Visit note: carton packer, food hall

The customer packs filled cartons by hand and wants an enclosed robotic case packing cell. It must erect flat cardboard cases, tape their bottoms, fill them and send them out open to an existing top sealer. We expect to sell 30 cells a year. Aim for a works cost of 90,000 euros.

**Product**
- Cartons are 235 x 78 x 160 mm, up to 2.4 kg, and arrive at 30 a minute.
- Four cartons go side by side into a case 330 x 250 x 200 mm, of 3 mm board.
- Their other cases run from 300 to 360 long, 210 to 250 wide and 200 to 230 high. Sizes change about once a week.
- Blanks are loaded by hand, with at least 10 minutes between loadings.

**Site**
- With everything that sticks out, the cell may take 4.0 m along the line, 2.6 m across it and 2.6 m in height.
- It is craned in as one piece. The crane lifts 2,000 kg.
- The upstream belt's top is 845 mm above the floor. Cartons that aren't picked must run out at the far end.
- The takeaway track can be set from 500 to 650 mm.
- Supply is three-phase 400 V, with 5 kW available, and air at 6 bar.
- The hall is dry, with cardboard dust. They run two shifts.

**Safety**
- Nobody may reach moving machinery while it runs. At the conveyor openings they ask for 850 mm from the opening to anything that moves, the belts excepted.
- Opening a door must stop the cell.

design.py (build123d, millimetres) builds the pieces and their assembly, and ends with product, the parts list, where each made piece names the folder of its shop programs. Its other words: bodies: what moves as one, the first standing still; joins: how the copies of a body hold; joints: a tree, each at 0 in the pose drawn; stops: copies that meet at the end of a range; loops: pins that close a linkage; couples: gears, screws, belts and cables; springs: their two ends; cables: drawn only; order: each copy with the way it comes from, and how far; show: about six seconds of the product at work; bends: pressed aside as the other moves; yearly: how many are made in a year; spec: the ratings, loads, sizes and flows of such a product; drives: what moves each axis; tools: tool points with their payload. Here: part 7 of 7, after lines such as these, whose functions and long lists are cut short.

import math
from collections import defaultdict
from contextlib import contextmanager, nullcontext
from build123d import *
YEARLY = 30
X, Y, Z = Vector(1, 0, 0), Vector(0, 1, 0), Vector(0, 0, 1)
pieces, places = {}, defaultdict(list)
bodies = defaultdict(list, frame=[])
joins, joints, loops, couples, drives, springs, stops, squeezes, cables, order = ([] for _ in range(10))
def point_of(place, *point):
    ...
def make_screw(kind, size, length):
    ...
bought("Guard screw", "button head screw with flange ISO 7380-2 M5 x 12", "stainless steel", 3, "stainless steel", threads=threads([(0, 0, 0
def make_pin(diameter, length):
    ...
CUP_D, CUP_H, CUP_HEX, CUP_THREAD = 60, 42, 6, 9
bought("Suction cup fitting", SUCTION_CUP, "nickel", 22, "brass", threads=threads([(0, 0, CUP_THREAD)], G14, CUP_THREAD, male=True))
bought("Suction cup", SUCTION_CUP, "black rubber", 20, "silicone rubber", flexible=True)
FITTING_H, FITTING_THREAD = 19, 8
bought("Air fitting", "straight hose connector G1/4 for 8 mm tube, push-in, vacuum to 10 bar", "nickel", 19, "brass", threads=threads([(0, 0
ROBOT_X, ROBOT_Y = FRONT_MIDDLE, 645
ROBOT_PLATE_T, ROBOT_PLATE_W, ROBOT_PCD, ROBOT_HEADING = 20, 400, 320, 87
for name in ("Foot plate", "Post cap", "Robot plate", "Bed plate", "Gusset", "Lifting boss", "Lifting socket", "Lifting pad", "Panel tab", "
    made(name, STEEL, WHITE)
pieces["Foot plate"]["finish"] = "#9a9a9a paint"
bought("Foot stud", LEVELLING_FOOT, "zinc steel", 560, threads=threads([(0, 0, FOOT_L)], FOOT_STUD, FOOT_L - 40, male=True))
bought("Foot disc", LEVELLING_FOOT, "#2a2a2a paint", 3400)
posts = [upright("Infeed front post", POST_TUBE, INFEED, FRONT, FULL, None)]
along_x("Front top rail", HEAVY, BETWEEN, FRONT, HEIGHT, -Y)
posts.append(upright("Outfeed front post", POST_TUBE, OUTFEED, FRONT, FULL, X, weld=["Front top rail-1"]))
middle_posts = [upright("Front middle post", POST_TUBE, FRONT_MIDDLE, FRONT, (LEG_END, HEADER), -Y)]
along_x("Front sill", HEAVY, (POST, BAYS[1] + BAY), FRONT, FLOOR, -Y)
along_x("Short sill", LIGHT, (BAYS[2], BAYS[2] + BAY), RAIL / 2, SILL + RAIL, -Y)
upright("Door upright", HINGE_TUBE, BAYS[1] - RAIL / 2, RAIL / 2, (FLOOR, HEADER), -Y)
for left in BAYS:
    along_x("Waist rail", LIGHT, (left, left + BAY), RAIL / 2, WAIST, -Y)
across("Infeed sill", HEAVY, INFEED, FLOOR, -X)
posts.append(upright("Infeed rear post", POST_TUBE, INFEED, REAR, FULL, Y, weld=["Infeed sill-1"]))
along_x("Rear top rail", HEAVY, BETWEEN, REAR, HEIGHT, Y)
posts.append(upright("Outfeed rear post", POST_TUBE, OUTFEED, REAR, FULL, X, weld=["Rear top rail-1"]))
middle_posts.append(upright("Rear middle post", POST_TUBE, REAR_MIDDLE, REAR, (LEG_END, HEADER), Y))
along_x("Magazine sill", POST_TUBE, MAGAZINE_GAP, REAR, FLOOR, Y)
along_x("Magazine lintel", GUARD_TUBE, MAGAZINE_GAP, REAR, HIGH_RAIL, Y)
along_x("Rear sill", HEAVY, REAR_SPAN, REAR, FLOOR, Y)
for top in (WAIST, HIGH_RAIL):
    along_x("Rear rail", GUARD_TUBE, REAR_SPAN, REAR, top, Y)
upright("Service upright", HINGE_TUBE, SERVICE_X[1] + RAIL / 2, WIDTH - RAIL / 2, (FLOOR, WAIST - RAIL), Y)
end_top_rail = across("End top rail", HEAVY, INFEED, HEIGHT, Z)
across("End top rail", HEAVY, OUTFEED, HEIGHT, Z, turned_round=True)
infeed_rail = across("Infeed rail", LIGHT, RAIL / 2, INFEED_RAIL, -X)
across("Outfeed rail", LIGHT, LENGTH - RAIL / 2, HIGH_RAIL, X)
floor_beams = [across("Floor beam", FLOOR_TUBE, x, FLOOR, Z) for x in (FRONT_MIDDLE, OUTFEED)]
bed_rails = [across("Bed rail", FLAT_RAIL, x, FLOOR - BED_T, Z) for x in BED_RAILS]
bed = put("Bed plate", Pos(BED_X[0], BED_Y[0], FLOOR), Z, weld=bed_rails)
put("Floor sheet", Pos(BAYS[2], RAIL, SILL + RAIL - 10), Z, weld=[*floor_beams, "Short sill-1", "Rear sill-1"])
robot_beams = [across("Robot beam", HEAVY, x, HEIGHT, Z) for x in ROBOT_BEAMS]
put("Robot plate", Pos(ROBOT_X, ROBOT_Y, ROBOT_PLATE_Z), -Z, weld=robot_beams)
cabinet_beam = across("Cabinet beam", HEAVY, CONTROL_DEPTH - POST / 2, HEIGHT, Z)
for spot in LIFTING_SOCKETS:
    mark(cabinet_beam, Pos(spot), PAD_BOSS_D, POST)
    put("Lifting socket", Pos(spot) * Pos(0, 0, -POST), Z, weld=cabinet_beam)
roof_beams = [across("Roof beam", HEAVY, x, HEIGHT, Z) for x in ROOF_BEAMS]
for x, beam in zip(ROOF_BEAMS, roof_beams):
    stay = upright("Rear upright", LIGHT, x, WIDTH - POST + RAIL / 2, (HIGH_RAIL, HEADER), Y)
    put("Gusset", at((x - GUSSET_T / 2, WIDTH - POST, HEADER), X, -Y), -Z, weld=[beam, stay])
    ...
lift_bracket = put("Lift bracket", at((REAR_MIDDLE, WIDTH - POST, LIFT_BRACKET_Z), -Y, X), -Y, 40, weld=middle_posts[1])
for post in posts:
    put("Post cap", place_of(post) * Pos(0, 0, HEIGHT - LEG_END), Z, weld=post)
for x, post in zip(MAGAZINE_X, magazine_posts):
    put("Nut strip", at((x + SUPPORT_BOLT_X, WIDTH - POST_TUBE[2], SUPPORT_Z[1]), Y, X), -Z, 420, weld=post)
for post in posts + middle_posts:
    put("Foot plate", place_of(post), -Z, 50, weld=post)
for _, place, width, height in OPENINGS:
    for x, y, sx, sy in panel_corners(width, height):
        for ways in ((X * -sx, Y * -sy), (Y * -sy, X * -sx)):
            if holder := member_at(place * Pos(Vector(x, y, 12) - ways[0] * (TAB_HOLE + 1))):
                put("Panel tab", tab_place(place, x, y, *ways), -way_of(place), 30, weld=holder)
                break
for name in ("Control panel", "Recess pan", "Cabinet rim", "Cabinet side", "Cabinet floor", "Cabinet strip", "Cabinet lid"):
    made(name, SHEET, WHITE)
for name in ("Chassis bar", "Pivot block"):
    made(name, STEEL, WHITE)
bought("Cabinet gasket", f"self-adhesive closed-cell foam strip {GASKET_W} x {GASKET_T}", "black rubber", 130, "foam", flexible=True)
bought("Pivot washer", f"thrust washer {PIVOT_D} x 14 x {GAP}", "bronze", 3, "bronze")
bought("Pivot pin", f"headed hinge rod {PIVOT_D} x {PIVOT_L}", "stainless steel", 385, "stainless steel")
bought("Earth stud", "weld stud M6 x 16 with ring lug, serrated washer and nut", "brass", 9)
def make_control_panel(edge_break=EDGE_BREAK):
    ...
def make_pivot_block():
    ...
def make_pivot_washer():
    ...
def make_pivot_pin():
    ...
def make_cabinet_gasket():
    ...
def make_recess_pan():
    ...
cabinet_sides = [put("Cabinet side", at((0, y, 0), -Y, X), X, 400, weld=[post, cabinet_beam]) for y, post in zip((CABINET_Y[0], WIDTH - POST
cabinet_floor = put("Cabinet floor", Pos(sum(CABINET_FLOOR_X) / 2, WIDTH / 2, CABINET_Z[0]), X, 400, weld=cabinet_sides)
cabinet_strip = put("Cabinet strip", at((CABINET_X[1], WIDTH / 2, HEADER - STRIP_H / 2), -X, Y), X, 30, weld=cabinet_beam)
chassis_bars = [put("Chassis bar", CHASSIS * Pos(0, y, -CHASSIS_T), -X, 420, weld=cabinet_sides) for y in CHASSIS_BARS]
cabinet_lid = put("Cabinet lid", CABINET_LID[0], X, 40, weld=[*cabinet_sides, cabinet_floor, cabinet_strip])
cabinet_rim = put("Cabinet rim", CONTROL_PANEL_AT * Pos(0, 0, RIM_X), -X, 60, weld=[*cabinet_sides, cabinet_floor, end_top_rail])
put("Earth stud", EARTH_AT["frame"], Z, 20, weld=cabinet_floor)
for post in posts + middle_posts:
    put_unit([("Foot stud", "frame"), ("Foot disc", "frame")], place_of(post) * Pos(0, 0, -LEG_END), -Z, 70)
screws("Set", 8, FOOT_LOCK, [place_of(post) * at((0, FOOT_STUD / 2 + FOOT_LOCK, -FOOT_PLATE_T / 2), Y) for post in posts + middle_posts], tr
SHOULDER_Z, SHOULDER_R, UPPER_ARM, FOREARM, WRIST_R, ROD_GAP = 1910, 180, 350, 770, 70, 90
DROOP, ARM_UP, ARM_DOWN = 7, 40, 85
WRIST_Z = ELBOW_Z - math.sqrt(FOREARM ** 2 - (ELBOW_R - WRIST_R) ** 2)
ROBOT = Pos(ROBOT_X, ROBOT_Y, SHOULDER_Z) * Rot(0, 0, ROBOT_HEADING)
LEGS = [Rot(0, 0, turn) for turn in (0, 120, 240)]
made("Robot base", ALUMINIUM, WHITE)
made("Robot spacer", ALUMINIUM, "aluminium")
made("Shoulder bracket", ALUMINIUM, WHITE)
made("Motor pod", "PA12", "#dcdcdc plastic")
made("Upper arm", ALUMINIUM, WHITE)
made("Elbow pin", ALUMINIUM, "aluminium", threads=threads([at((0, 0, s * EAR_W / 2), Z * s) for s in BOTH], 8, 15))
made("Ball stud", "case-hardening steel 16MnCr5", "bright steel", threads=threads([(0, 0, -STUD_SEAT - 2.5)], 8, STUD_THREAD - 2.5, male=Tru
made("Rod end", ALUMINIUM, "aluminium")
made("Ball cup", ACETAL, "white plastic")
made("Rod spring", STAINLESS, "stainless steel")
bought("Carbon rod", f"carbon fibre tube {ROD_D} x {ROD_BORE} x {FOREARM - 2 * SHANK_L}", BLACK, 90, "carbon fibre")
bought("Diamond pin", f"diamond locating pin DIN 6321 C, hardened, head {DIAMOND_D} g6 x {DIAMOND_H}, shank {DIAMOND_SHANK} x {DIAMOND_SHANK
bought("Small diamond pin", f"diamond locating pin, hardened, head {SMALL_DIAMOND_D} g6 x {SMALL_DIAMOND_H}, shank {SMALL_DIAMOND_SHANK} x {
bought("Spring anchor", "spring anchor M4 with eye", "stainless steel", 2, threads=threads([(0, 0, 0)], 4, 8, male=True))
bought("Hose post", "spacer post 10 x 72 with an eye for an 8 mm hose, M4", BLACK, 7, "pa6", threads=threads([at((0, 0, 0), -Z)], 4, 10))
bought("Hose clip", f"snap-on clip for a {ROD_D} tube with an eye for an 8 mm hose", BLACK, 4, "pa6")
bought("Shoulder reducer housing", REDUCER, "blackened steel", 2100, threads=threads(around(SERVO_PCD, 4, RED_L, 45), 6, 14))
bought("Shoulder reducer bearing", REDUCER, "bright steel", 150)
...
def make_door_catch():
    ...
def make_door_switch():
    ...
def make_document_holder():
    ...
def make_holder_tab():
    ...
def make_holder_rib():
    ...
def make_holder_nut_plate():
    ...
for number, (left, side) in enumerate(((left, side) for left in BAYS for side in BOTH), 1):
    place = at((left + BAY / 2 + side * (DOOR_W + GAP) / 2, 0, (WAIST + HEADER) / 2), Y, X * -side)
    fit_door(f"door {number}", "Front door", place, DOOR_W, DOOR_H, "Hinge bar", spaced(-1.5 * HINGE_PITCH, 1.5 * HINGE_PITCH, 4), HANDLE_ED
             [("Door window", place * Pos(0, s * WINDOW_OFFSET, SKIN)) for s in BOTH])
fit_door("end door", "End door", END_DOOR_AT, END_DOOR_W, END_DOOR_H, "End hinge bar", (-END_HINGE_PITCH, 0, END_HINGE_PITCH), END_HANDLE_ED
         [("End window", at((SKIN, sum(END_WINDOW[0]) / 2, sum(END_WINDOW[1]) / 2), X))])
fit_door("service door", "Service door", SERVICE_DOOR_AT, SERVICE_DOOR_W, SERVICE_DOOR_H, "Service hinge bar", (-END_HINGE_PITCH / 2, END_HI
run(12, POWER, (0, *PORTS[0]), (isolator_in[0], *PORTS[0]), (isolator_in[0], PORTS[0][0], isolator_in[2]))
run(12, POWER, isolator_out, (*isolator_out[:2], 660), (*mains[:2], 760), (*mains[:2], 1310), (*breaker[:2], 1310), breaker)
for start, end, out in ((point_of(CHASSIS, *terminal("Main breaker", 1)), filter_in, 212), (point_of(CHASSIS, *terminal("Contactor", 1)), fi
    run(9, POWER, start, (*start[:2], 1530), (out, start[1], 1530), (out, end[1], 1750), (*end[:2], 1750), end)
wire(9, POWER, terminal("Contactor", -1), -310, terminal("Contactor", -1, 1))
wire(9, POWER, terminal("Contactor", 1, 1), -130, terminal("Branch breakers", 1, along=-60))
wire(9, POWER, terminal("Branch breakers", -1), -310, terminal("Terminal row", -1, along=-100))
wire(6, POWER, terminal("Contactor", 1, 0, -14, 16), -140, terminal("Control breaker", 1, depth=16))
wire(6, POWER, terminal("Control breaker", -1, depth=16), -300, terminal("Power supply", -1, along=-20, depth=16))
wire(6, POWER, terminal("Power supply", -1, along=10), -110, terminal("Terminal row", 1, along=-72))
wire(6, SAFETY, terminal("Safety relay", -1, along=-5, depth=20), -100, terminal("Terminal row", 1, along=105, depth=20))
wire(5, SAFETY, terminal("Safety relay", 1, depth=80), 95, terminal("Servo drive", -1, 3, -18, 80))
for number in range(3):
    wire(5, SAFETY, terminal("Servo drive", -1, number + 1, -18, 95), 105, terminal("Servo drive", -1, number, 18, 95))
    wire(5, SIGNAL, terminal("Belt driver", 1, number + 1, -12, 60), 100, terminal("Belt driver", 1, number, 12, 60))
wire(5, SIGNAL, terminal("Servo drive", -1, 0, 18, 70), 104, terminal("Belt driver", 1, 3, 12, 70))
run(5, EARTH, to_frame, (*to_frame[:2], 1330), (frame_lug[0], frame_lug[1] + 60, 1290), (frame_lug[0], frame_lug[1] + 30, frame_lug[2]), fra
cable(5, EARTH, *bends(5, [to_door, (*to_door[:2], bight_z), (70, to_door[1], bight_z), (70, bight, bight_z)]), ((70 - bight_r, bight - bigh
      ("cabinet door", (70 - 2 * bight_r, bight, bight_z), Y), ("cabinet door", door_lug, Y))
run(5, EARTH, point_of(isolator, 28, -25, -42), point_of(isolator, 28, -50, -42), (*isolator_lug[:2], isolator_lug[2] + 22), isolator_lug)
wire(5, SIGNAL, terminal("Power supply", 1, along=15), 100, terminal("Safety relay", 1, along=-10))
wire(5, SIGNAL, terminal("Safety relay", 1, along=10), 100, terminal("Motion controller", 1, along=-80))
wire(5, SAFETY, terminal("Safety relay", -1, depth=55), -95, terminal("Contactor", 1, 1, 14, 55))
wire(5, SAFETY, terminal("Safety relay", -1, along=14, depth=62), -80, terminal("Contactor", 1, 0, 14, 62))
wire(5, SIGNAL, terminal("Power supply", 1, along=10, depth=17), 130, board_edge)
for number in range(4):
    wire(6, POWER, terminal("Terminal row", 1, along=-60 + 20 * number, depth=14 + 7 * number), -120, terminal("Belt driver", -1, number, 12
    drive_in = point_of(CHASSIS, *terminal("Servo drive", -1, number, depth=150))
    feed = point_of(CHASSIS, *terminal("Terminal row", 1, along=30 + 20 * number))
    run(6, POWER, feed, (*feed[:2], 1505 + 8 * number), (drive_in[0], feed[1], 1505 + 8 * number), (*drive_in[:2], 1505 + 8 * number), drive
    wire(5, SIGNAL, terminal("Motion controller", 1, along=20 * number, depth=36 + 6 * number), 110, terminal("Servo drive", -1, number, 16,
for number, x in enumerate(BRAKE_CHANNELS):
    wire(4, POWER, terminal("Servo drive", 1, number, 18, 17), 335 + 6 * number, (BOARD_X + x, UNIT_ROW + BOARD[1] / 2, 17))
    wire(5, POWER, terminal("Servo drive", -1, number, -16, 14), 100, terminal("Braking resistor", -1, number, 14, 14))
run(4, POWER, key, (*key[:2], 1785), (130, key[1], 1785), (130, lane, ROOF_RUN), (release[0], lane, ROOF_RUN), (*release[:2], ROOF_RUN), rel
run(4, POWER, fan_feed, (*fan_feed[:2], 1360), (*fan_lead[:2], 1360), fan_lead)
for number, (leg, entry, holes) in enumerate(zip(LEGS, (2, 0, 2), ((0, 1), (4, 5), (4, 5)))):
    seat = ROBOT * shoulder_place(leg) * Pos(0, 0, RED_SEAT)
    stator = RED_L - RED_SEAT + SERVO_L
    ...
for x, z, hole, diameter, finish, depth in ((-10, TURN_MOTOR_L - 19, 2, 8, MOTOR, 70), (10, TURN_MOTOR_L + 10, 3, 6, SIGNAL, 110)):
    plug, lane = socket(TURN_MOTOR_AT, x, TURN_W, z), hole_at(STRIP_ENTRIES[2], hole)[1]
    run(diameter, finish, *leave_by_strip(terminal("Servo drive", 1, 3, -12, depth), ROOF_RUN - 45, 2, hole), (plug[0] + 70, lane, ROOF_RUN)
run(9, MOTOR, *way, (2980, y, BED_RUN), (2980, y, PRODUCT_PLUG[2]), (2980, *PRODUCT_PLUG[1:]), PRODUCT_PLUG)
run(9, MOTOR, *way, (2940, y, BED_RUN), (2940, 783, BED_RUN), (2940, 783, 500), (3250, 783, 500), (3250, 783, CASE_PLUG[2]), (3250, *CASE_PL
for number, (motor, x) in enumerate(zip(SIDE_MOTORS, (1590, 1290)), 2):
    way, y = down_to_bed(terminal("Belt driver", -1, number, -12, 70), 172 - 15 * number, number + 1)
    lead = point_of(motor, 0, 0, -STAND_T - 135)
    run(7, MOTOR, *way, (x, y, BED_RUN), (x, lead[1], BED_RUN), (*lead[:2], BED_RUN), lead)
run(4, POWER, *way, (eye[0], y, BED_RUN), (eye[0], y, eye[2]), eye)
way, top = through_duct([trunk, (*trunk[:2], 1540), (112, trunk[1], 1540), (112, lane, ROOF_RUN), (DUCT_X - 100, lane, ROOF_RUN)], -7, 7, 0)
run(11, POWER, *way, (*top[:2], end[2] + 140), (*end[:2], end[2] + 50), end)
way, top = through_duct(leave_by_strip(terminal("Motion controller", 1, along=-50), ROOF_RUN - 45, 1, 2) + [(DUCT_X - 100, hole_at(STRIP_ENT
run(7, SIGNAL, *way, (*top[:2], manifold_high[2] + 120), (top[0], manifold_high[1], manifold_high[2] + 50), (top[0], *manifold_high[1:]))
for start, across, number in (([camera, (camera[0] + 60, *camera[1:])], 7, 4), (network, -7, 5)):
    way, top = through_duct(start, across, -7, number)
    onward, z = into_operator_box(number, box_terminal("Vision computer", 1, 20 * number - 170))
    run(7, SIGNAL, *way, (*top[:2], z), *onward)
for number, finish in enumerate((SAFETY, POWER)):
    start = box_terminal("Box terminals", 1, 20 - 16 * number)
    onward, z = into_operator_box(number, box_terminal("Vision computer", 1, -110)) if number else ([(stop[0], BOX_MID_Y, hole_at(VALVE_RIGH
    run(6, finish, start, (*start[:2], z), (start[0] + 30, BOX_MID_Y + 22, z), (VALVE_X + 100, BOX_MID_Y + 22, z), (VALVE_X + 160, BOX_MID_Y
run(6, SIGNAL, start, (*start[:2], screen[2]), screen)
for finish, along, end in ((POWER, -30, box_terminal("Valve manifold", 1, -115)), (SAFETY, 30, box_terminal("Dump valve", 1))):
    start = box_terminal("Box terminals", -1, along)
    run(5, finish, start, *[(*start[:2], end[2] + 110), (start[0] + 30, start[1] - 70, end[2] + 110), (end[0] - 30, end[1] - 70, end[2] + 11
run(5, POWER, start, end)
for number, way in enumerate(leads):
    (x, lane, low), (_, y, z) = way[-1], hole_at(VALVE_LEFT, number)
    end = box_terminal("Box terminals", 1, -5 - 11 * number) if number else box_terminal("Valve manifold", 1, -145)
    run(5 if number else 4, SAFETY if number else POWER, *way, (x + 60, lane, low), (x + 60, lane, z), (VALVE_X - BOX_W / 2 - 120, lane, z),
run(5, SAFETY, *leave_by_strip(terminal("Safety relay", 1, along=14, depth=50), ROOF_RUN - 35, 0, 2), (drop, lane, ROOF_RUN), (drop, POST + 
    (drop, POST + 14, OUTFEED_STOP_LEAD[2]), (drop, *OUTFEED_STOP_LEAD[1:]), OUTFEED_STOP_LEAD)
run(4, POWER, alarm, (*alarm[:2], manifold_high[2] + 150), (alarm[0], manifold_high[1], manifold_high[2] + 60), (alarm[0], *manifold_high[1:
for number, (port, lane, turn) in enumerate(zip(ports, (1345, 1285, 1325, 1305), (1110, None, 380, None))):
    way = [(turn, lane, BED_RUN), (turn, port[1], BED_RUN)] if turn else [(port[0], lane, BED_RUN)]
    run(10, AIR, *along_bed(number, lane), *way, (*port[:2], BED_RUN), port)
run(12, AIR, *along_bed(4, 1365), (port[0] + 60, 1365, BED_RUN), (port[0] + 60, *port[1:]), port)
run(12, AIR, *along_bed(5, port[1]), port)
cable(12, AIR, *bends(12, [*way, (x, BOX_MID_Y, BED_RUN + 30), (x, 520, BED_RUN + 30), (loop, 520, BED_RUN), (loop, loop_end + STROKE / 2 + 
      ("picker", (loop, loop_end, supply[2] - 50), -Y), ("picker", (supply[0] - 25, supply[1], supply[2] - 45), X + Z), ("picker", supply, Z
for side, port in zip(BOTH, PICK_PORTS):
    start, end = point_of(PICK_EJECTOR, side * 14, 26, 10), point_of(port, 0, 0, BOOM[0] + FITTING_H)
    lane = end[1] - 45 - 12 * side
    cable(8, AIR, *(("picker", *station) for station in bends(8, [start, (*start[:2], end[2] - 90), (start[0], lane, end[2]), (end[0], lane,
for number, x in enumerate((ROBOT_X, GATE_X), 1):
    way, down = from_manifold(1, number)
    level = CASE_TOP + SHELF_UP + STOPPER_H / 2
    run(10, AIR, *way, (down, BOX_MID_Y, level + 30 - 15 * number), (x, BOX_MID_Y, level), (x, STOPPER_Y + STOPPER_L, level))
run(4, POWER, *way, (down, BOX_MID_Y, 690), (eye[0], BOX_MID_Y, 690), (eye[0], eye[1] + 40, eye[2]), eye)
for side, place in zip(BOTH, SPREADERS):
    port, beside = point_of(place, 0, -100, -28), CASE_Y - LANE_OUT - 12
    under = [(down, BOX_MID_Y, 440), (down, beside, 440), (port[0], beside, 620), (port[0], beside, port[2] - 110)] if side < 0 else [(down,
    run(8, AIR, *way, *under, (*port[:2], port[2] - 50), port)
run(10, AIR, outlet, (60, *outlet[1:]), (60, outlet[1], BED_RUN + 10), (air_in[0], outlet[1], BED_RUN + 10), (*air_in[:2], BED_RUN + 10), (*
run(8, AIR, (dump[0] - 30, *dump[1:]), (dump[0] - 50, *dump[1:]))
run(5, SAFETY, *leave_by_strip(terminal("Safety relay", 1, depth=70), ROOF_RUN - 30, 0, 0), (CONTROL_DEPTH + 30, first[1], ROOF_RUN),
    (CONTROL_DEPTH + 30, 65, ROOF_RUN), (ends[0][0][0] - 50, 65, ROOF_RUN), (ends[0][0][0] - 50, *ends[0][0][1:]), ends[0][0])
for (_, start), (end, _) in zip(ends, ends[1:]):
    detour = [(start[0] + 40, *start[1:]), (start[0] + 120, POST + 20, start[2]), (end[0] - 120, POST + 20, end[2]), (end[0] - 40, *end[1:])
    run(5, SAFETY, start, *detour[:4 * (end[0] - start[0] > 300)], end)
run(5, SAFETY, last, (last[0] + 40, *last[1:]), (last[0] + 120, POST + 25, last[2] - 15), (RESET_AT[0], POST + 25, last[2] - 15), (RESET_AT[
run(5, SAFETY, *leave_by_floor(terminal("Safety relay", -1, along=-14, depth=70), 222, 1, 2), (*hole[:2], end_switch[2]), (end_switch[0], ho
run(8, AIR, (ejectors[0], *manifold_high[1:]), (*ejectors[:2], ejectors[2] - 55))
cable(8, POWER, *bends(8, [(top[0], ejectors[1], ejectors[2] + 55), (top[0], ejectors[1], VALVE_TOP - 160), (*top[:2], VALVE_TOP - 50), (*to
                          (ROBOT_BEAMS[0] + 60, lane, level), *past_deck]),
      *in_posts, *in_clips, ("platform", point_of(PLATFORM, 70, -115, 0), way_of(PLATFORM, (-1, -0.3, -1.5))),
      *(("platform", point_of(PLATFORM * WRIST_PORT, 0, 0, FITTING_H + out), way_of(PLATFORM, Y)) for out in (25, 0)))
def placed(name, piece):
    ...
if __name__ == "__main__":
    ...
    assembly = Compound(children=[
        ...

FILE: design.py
        *placed("Contactor", make_contactor()),  # Contactor
        *placed("Branch breakers", make_branch_breakers()),  # Branch breakers
        *placed("Terminal row", make_terminal_row()),  # Terminal row
        *placed("Belt driver", make_belt_driver()),  # Belt driver
        *placed("Power supply", make_power_supply()),  # Power supply
        *placed("Safety relay", make_safety_relay()),  # Safety relay
        *placed("Motion controller", make_motion_controller()),  # Motion controller
        *placed("Servo drive", make_servo_drive()),  # Servo drive
        *placed("Mains filter", make_mains_filter()),  # Mains filter
        *placed("Braking resistor", make_braking_resistor()),  # Braking resistor
        *placed("Board standoff", make_board_standoff()),  # Board standoff
        *placed("Brake board", make_brake_board()),  # Brake board
        *placed("Cap screw M3x6", make_screw("Cap", 3, 6)),  # Cap screw M3x6
        *placed("Cap screw M6x14", make_screw("Cap", 6, 14)),  # Cap screw M6x14
        *placed("Cable entry", make_cable_entry()),  # Cable entry
        *placed("Filter fan", make_filter_fan()),  # Filter fan
        *placed("Outlet filter", make_outlet_filter()),  # Outlet filter
        *placed("Cabinet gasket", make_cabinet_gasket()),  # Cabinet gasket
        *placed("Pivot washer", make_pivot_washer()),  # Pivot washer
        *placed("Control panel", make_control_panel()),  # Control panel
        *placed("Recess pan", make_recess_pan()),  # Recess pan
        *placed("Pivot block", make_pivot_block()),  # Pivot block
        *placed("Pivot pin", make_pivot_pin()),  # Pivot pin
        *placed("Cap screw M8x100", make_screw("Cap", 8, 100)),  # Cap screw M8x100
        *placed("Valve box", make_valve_box()),  # Valve box
        *placed("Box tab", make_box_tab()),  # Box tab
        *placed("Alarm", make_alarm()),  # Alarm
        *placed("Alarm lens", make_alarm_lens()),  # Alarm lens
        *placed("Button screw M5x12", make_screw("Button", 5, 12)),  # Button screw M5x12

        *placed("Cable bush", make_cable_bush()),  # Cable bush
        *placed("Valve manifold", make_valve_manifold()),  # Valve manifold
        *placed("Dump valve", make_dump_valve()),  # Dump valve
        *placed("Tool ejectors", make_tool_ejectors()),  # Tool ejectors
        *placed("Box terminals", make_box_terminals()),  # Box terminals
        *placed("Valve box lid", make_valve_box_lid()),  # Valve box lid
        *placed("Operator box", make_operator_box()),  # Operator box
        *placed("Console", make_console()),  # Console
        *placed("Touch screen", make_touch_screen()),  # Touch screen
        *placed("Button screw M4x8", make_screw("Button", 4, 8)),  # Button screw M4x8
        *placed("Stop button", make_stop_button()),  # Stop button
        *placed("Stop button contacts", make_stop_button_contacts()),  # Stop button contacts
        *placed("Vision computer", make_vision_computer()),  # Vision computer
        *placed("Operator box lid", make_operator_box_lid()),  # Operator box lid
        *placed("Camera", make_camera()),  # Camera
        *placed("Cable hook", make_cable_hook()),  # Cable hook
        *placed("Release button", make_release_button()),  # Release button
        *placed("Robot base", make_robot_base()),  # Robot base
        *placed("Shoulder bracket", make_shoulder_bracket()),  # Shoulder bracket
        *placed("Shoulder reducer housing", make_shoulder_reducer_housing()),  # Shoulder reducer housing
        *placed("Shoulder reducer seal", make_shoulder_reducer_seal()),  # Shoulder reducer seal
        *placed("Shoulder reducer output", make_shoulder_reducer_output()),  # Shoulder reducer output
        *placed("Shoulder reducer input", make_shoulder_reducer_input()),  # Shoulder reducer input
        *placed("Shoulder reducer bearing", make_shoulder_reducer_bearing()),  # Shoulder reducer bearing
        *placed("Shoulder motor stator", make_shoulder_motor_stator()),  # Shoulder motor stator
        *placed("Shoulder motor rotor", make_shoulder_motor_rotor()),  # Shoulder motor rotor
        *placed("Shoulder motor brake", make_shoulder_motor_brake()),  # Shoulder motor brake
        *placed("Shoulder motor encoder", make_shoulder_motor_encoder()),  # Shoulder motor encoder
        *placed("Motor pod", make_motor_pod()),  # Motor pod
        *placed("Button screw M4x10", make_screw("Button", 4, 10)),  # Button screw M4x10
        *placed("Diamond pin", make_diamond_pin()),  # Diamond pin
        *placed("Upper arm", make_upper_arm()),  # Upper arm
        *placed("Elbow pin", make_elbow_pin()),  # Elbow pin
        *placed("Ball stud", make_ball_stud()),  # Ball stud
        *placed("Hose post", make_hose_post()),  # Hose post
        *placed("Cap screw M6x45", make_screw("Cap", 6, 45)),  # Cap screw M6x45
        *placed("Dowel 7x30", make_pin(7, 30)),  # Dowel 7x30
        *placed("Cap screw M10x40", make_screw("Cap", 10, 40)),  # Cap screw M10x40
        *placed("Turn reducer housing", make_turn_reducer_housing()),  # Turn reducer housing
        *placed("Turn reducer output", make_turn_reducer_output()),  # Turn reducer output
        *placed("Turn reducer input", make_turn_reducer_input()),  # Turn reducer input
        *placed("Turn motor stator", make_turn_motor_stator()),  # Turn motor stator
        *placed("Turn motor rotor", make_turn_motor_rotor()),  # Turn motor rotor
        *placed("Turn motor encoder", make_turn_motor_encoder()),  # Turn motor encoder
        *placed("Robot spacer", make_robot_spacer()),  # Robot spacer
        *placed("Cap screw M16x110", make_screw("Cap", 16, 110)),  # Cap screw M16x110
        *placed("Telescope bar", make_telescope_bar()),  # Telescope bar
        *placed("Spline nut", make_spline_nut()),  # Spline nut
        *placed("Telescope piston", make_telescope_piston()),  # Telescope piston
        *placed("Button screw M10x16", make_screw("Button", 10, 16)),  # Button screw M10x16
        *placed("Telescope bush", make_telescope_bush()),  # Telescope bush
        *placed("Cap screw M4x12", make_screw("Cap", 4, 12)),  # Cap screw M4x12
        *placed("Telescope tube", make_telescope_tube()),  # Telescope tube
        *placed("Joint yoke", make_joint_yoke()),  # Joint yoke
        *placed("Joint cross", make_joint_cross()),  # Joint cross
        *placed("Dowel 4x32", make_pin(4, 32)),  # Dowel 4x32
        *placed("Wrist housing", make_wrist_housing()),  # Wrist housing
        *placed("Shaft seal", make_shaft_seal()),  # Shaft seal
        *placed("Spindle", make_spindle()),  # Spindle
        *placed("Lock nut", make_lock_nut()),  # Lock nut
        *placed("Platform", make_platform()),  # Platform
        *placed("Dowel 4x16", make_pin(4, 16)),  # Dowel 4x16
        *placed("Carbon rod", make_carbon_rod()),  # Carbon rod
        *placed("Rod end", make_rod_end()),  # Rod end
        *placed("Ball cup", make_ball_cup()),  # Ball cup
        *placed("Hose clip", make_hose_clip()),  # Hose clip
        *placed("Rod spring", make_rod_spring()),  # Rod spring
        *placed("Tool stem", make_tool_stem()),  # Tool stem
        *placed("Stem seal", make_stem_seal()),  # Stem seal
        *placed("Small diamond pin", make_small_diamond_pin()),  # Small diamond pin
        *placed("Tool bar", make_tool_bar()),  # Tool bar
        *placed("Set screw M8x6", make_screw("Set", 8, 6)),  # Set screw M8x6
        *placed("Outfeed guard", make_outfeed_guard()),  # Outfeed guard
        *placed("Stop station", make_stop_station()),  # Stop station
        *placed("Stop station head", make_stop_station_head()),  # Stop station head
        *placed("Cap screw M4x16", make_screw("Cap", 4, 16)),  # Cap screw M4x16
        *placed("Lower panel", make_lower_panel()),  # Lower panel
        *placed("Tall lower panel", make_tall_lower_panel()),  # Tall lower panel
        *placed("Infeed panel", make_infeed_panel()),  # Infeed panel
        *placed("Weld pillar", make_weld_pillar()),  # Weld pillar
        *placed("Infeed guard", make_infeed_guard()),  # Infeed guard
        *placed("Isolator switch", make_isolator_switch()),  # Isolator switch
        *placed("Isolator plate", make_isolator_plate()),  # Isolator plate
        *placed("Isolator handle", make_isolator_handle()),  # Isolator handle
        *placed("Cap screw M4x18", make_screw("Cap", 4, 18)),  # Cap screw M4x18
        *placed("Air unit body", make_air_unit_body()),  # Air unit body
        *placed("Air unit knob", make_air_unit_knob()),  # Air unit knob
        *placed("Air unit cap", make_air_unit_cap()),  # Air unit cap
        *placed("Air unit bowl", make_air_unit_bowl()),  # Air unit bowl
        *placed("Air plug", make_air_plug()),  # Air plug
        *placed("Cap screw M5x10", make_screw("Cap", 5, 10)),  # Cap screw M5x10
        *placed("Isolator cover", make_isolator_cover()),  # Isolator cover
        *placed("Magazine panel", make_magazine_panel()),  # Magazine panel
        *placed("Rear panel", make_rear_panel()),  # Rear panel
        *placed("Outfeed upper panel", make_outfeed_upper_panel()),  # Outfeed upper panel
        *placed("Outfeed lower panel", make_outfeed_lower_panel()),  # Outfeed lower panel
        *placed("Rear guard", make_rear_guard()),  # Rear guard
        *placed("Operator guard", make_operator_guard()),  # Operator guard
        *placed("Magazine guard", make_magazine_guard()),  # Magazine guard
        *placed("Sill guard", make_sill_guard()),  # Sill guard
        *placed("Light curtain bar", make_light_curtain_bar()),  # Light curtain bar
        *placed("Magazine hood", make_magazine_hood()),  # Magazine hood
        *placed("Infeed roof", make_infeed_roof()),  # Infeed roof
        *placed("Robot roof", make_robot_roof()),  # Robot roof
        *placed("Roof duct", make_roof_duct()),  # Roof duct
        *placed("Duct end", make_duct_end()),  # Duct end
        *placed("Outfeed roof", make_outfeed_roof()),  # Outfeed roof
        *placed("Roof grommet", make_roof_grommet()),  # Roof grommet
        *placed("Reset station", make_reset_station()),  # Reset station
        *placed("Reset button", make_reset_button()),  # Reset button
        *placed("Cap screw M4x60", make_screw("Cap", 4, 60)),  # Cap screw M4x60
        *placed("Door catch", make_door_catch()),  # Door catch
        *placed("Cap screw M4x25", make_screw("Cap", 4, 25)),  # Cap screw M4x25
        *placed("Door switch", make_door_switch()),  # Door switch
        *placed("Front door", make_front_door()),  # Front door
        *placed("Hinge bar", make_hinge_bar()),  # Hinge bar
        *placed("Door window", make_door_window()),  # Door window
        *placed("Door handle", make_door_handle()),  # Door handle
        *placed("Hinge frame leaf", make_hinge_frame_leaf()),  # Hinge frame leaf
        *placed("Hinge door leaf", make_hinge_door_leaf()),  # Hinge door leaf
        *placed("End door", make_end_door()),  # End door
        *placed("End hinge bar", make_end_hinge_bar()),  # End hinge bar
        *placed("End window", make_end_window()),  # End window
        *placed("Document holder", make_document_holder()),  # Document holder
        *placed("Holder nut plate", make_holder_nut_plate()),  # Holder nut plate
        *placed("Holder tab", make_holder_tab()),  # Holder tab
        *placed("Holder rib", make_holder_rib()),  # Holder rib
        *placed("Service door", make_service_door()),  # Service door
        *placed("Service hinge bar", make_service_hinge_bar()),  # Service hinge bar
    ])

FLAPS = ("trailing folder", "leading folder"), ("front long folder", "rear long folder"), ("front spreader", "rear spreader")
PICK_HEIGHT, PLACE_HEIGHT = PRODUCT_TOP + CARTON[2], CASE_TOP + CARTON[2] + 10
CARRY_HEIGHT = PRODUCT_TOP + GUIDE_UP + GUIDE_RAIL[1] + CARTON[2] + 15  # over the guide rail and the case's flaps
PLACE_X = ROBOT_X + CARTON[1] / 2


def robot_at(x, y, z, heading):
    """The angles that bring the cups to a point of the cell, with the tool bar heading that way."""
    angles = {"axis 4": heading - ROBOT_HEADING - TOOL_TURN}
    for number, leg in enumerate(LEGS, 1):
        out, aside, down = ((ROBOT * leg).inverse() * Pos(x, y, z + WRIST_Z - TOOL_TIP)).position - X * (SHOULDER_R - WRIST_R)
        span = math.hypot(out, down)
        elbow = math.acos((UPPER_ARM ** 2 + span ** 2 + aside ** 2 - FOREARM ** 2) / (2 * UPPER_ARM * span))
        angles[f"shoulder {number}"] = round(math.degrees(math.atan2(-down, out) - elbow) - DROOP, 1)
    return angles

product = {
    "name": "Enclosed delta-robot case packing cell",
    "yearly": YEARLY,
    "pieces": pieces,
    "bodies": bodies,
    "joins": joins,
    "joints": joints,
    "stops": stops,
    "bends": squeezes,
    "loops": loops,
    "couples": couples,
    "drives": drives,
    "springs": springs,
    "cables": cables,
    "order": order,
    "tools": [{"on": tool_bar, "at": point_of(ROBOT, 0, 0, TOOL_TIP), "payload_kg": 2.4}],  # 3 kg with the tool
    "show": [
        {"move": {f"door {number}": 80 for number in range(1, 7)}, "seconds": 0.6},
        {"move": {"picker": STROKE, "product belt": 360, "case gate": STOPPER_STROKE, "case clamp": STOPPER_STROKE, **robot_at(ROBOT_X - 200, PRODUCT_Y, PICK_HEIGHT, 0)}, "seconds": 0.8},
        {"move": {"picker": 0, "product belt": 720, **dict.fromkeys(FLAPS[2], 90), **robot_at(ROBOT_X, PRODUCT_Y + 50, CARRY_HEIGHT, 0)}, "seconds": 0.8},
        {"move": {**dict.fromkeys(FLAPS[0], 90), **robot_at(PLACE_X, CLAMPED_Y, CARRY_HEIGHT, 90)}, "seconds": 0.6},
        {"move": {"pusher": STROKE, "front side belt": 100, "rear side belt": 100, **robot_at(PLACE_X, CLAMPED_Y, PLACE_HEIGHT, 90)}, "seconds": 0.9},
        {"move": {**dict.fromkeys(FLAPS[1], 90), **dict.fromkeys(FLAPS[0], 0), "product belt": 1080, **robot_at(PLACE_X, CLAMPED_Y, CARRY_HEIGHT, 90)}, "seconds": 0.6},
        {"move": {"front side belt": 720, "rear side belt": 720, "pusher": 0, "tape front arm": TAPE_SWING, "tape knife": KNIFE_SWING, **dict.fromkeys(FLAPS[2], 0),
                  **robot_at(ROBOT_X + 200, PRODUCT_Y, PICK_HEIGHT, -90)}, "seconds": 1},
        {"move": {"case gate": 0, "case clamp": 0, "case belt": 900, "product belt": 1440, "tape front arm": 0, "tape knife": 0, **dict.fromkeys(FLAPS[1], 0),
                  **robot_at(*point_of(ROBOT, 0, 0, TOOL_TIP), ROBOT_HEADING + TOOL_TURN)}, "seconds": 1},
    ],
    "spec": {
        "grams": 1_410_000,
        "volts": 400,
        "watts": 5000,
        "mates": [[spindle, "PCD 31.5"]],
        "flows": [{"of": "air", "bar": 0.6, "in": point_of(TOOL, TOOL_CUPS, 0, -TOOL_T - CUP_H), "out": point_of(PLATFORM * WRIST_PORT, 0, 0, FITTING_H - 2), "bore": 5}],  # the vacuum of a cup, below the room's pressure
    },
}
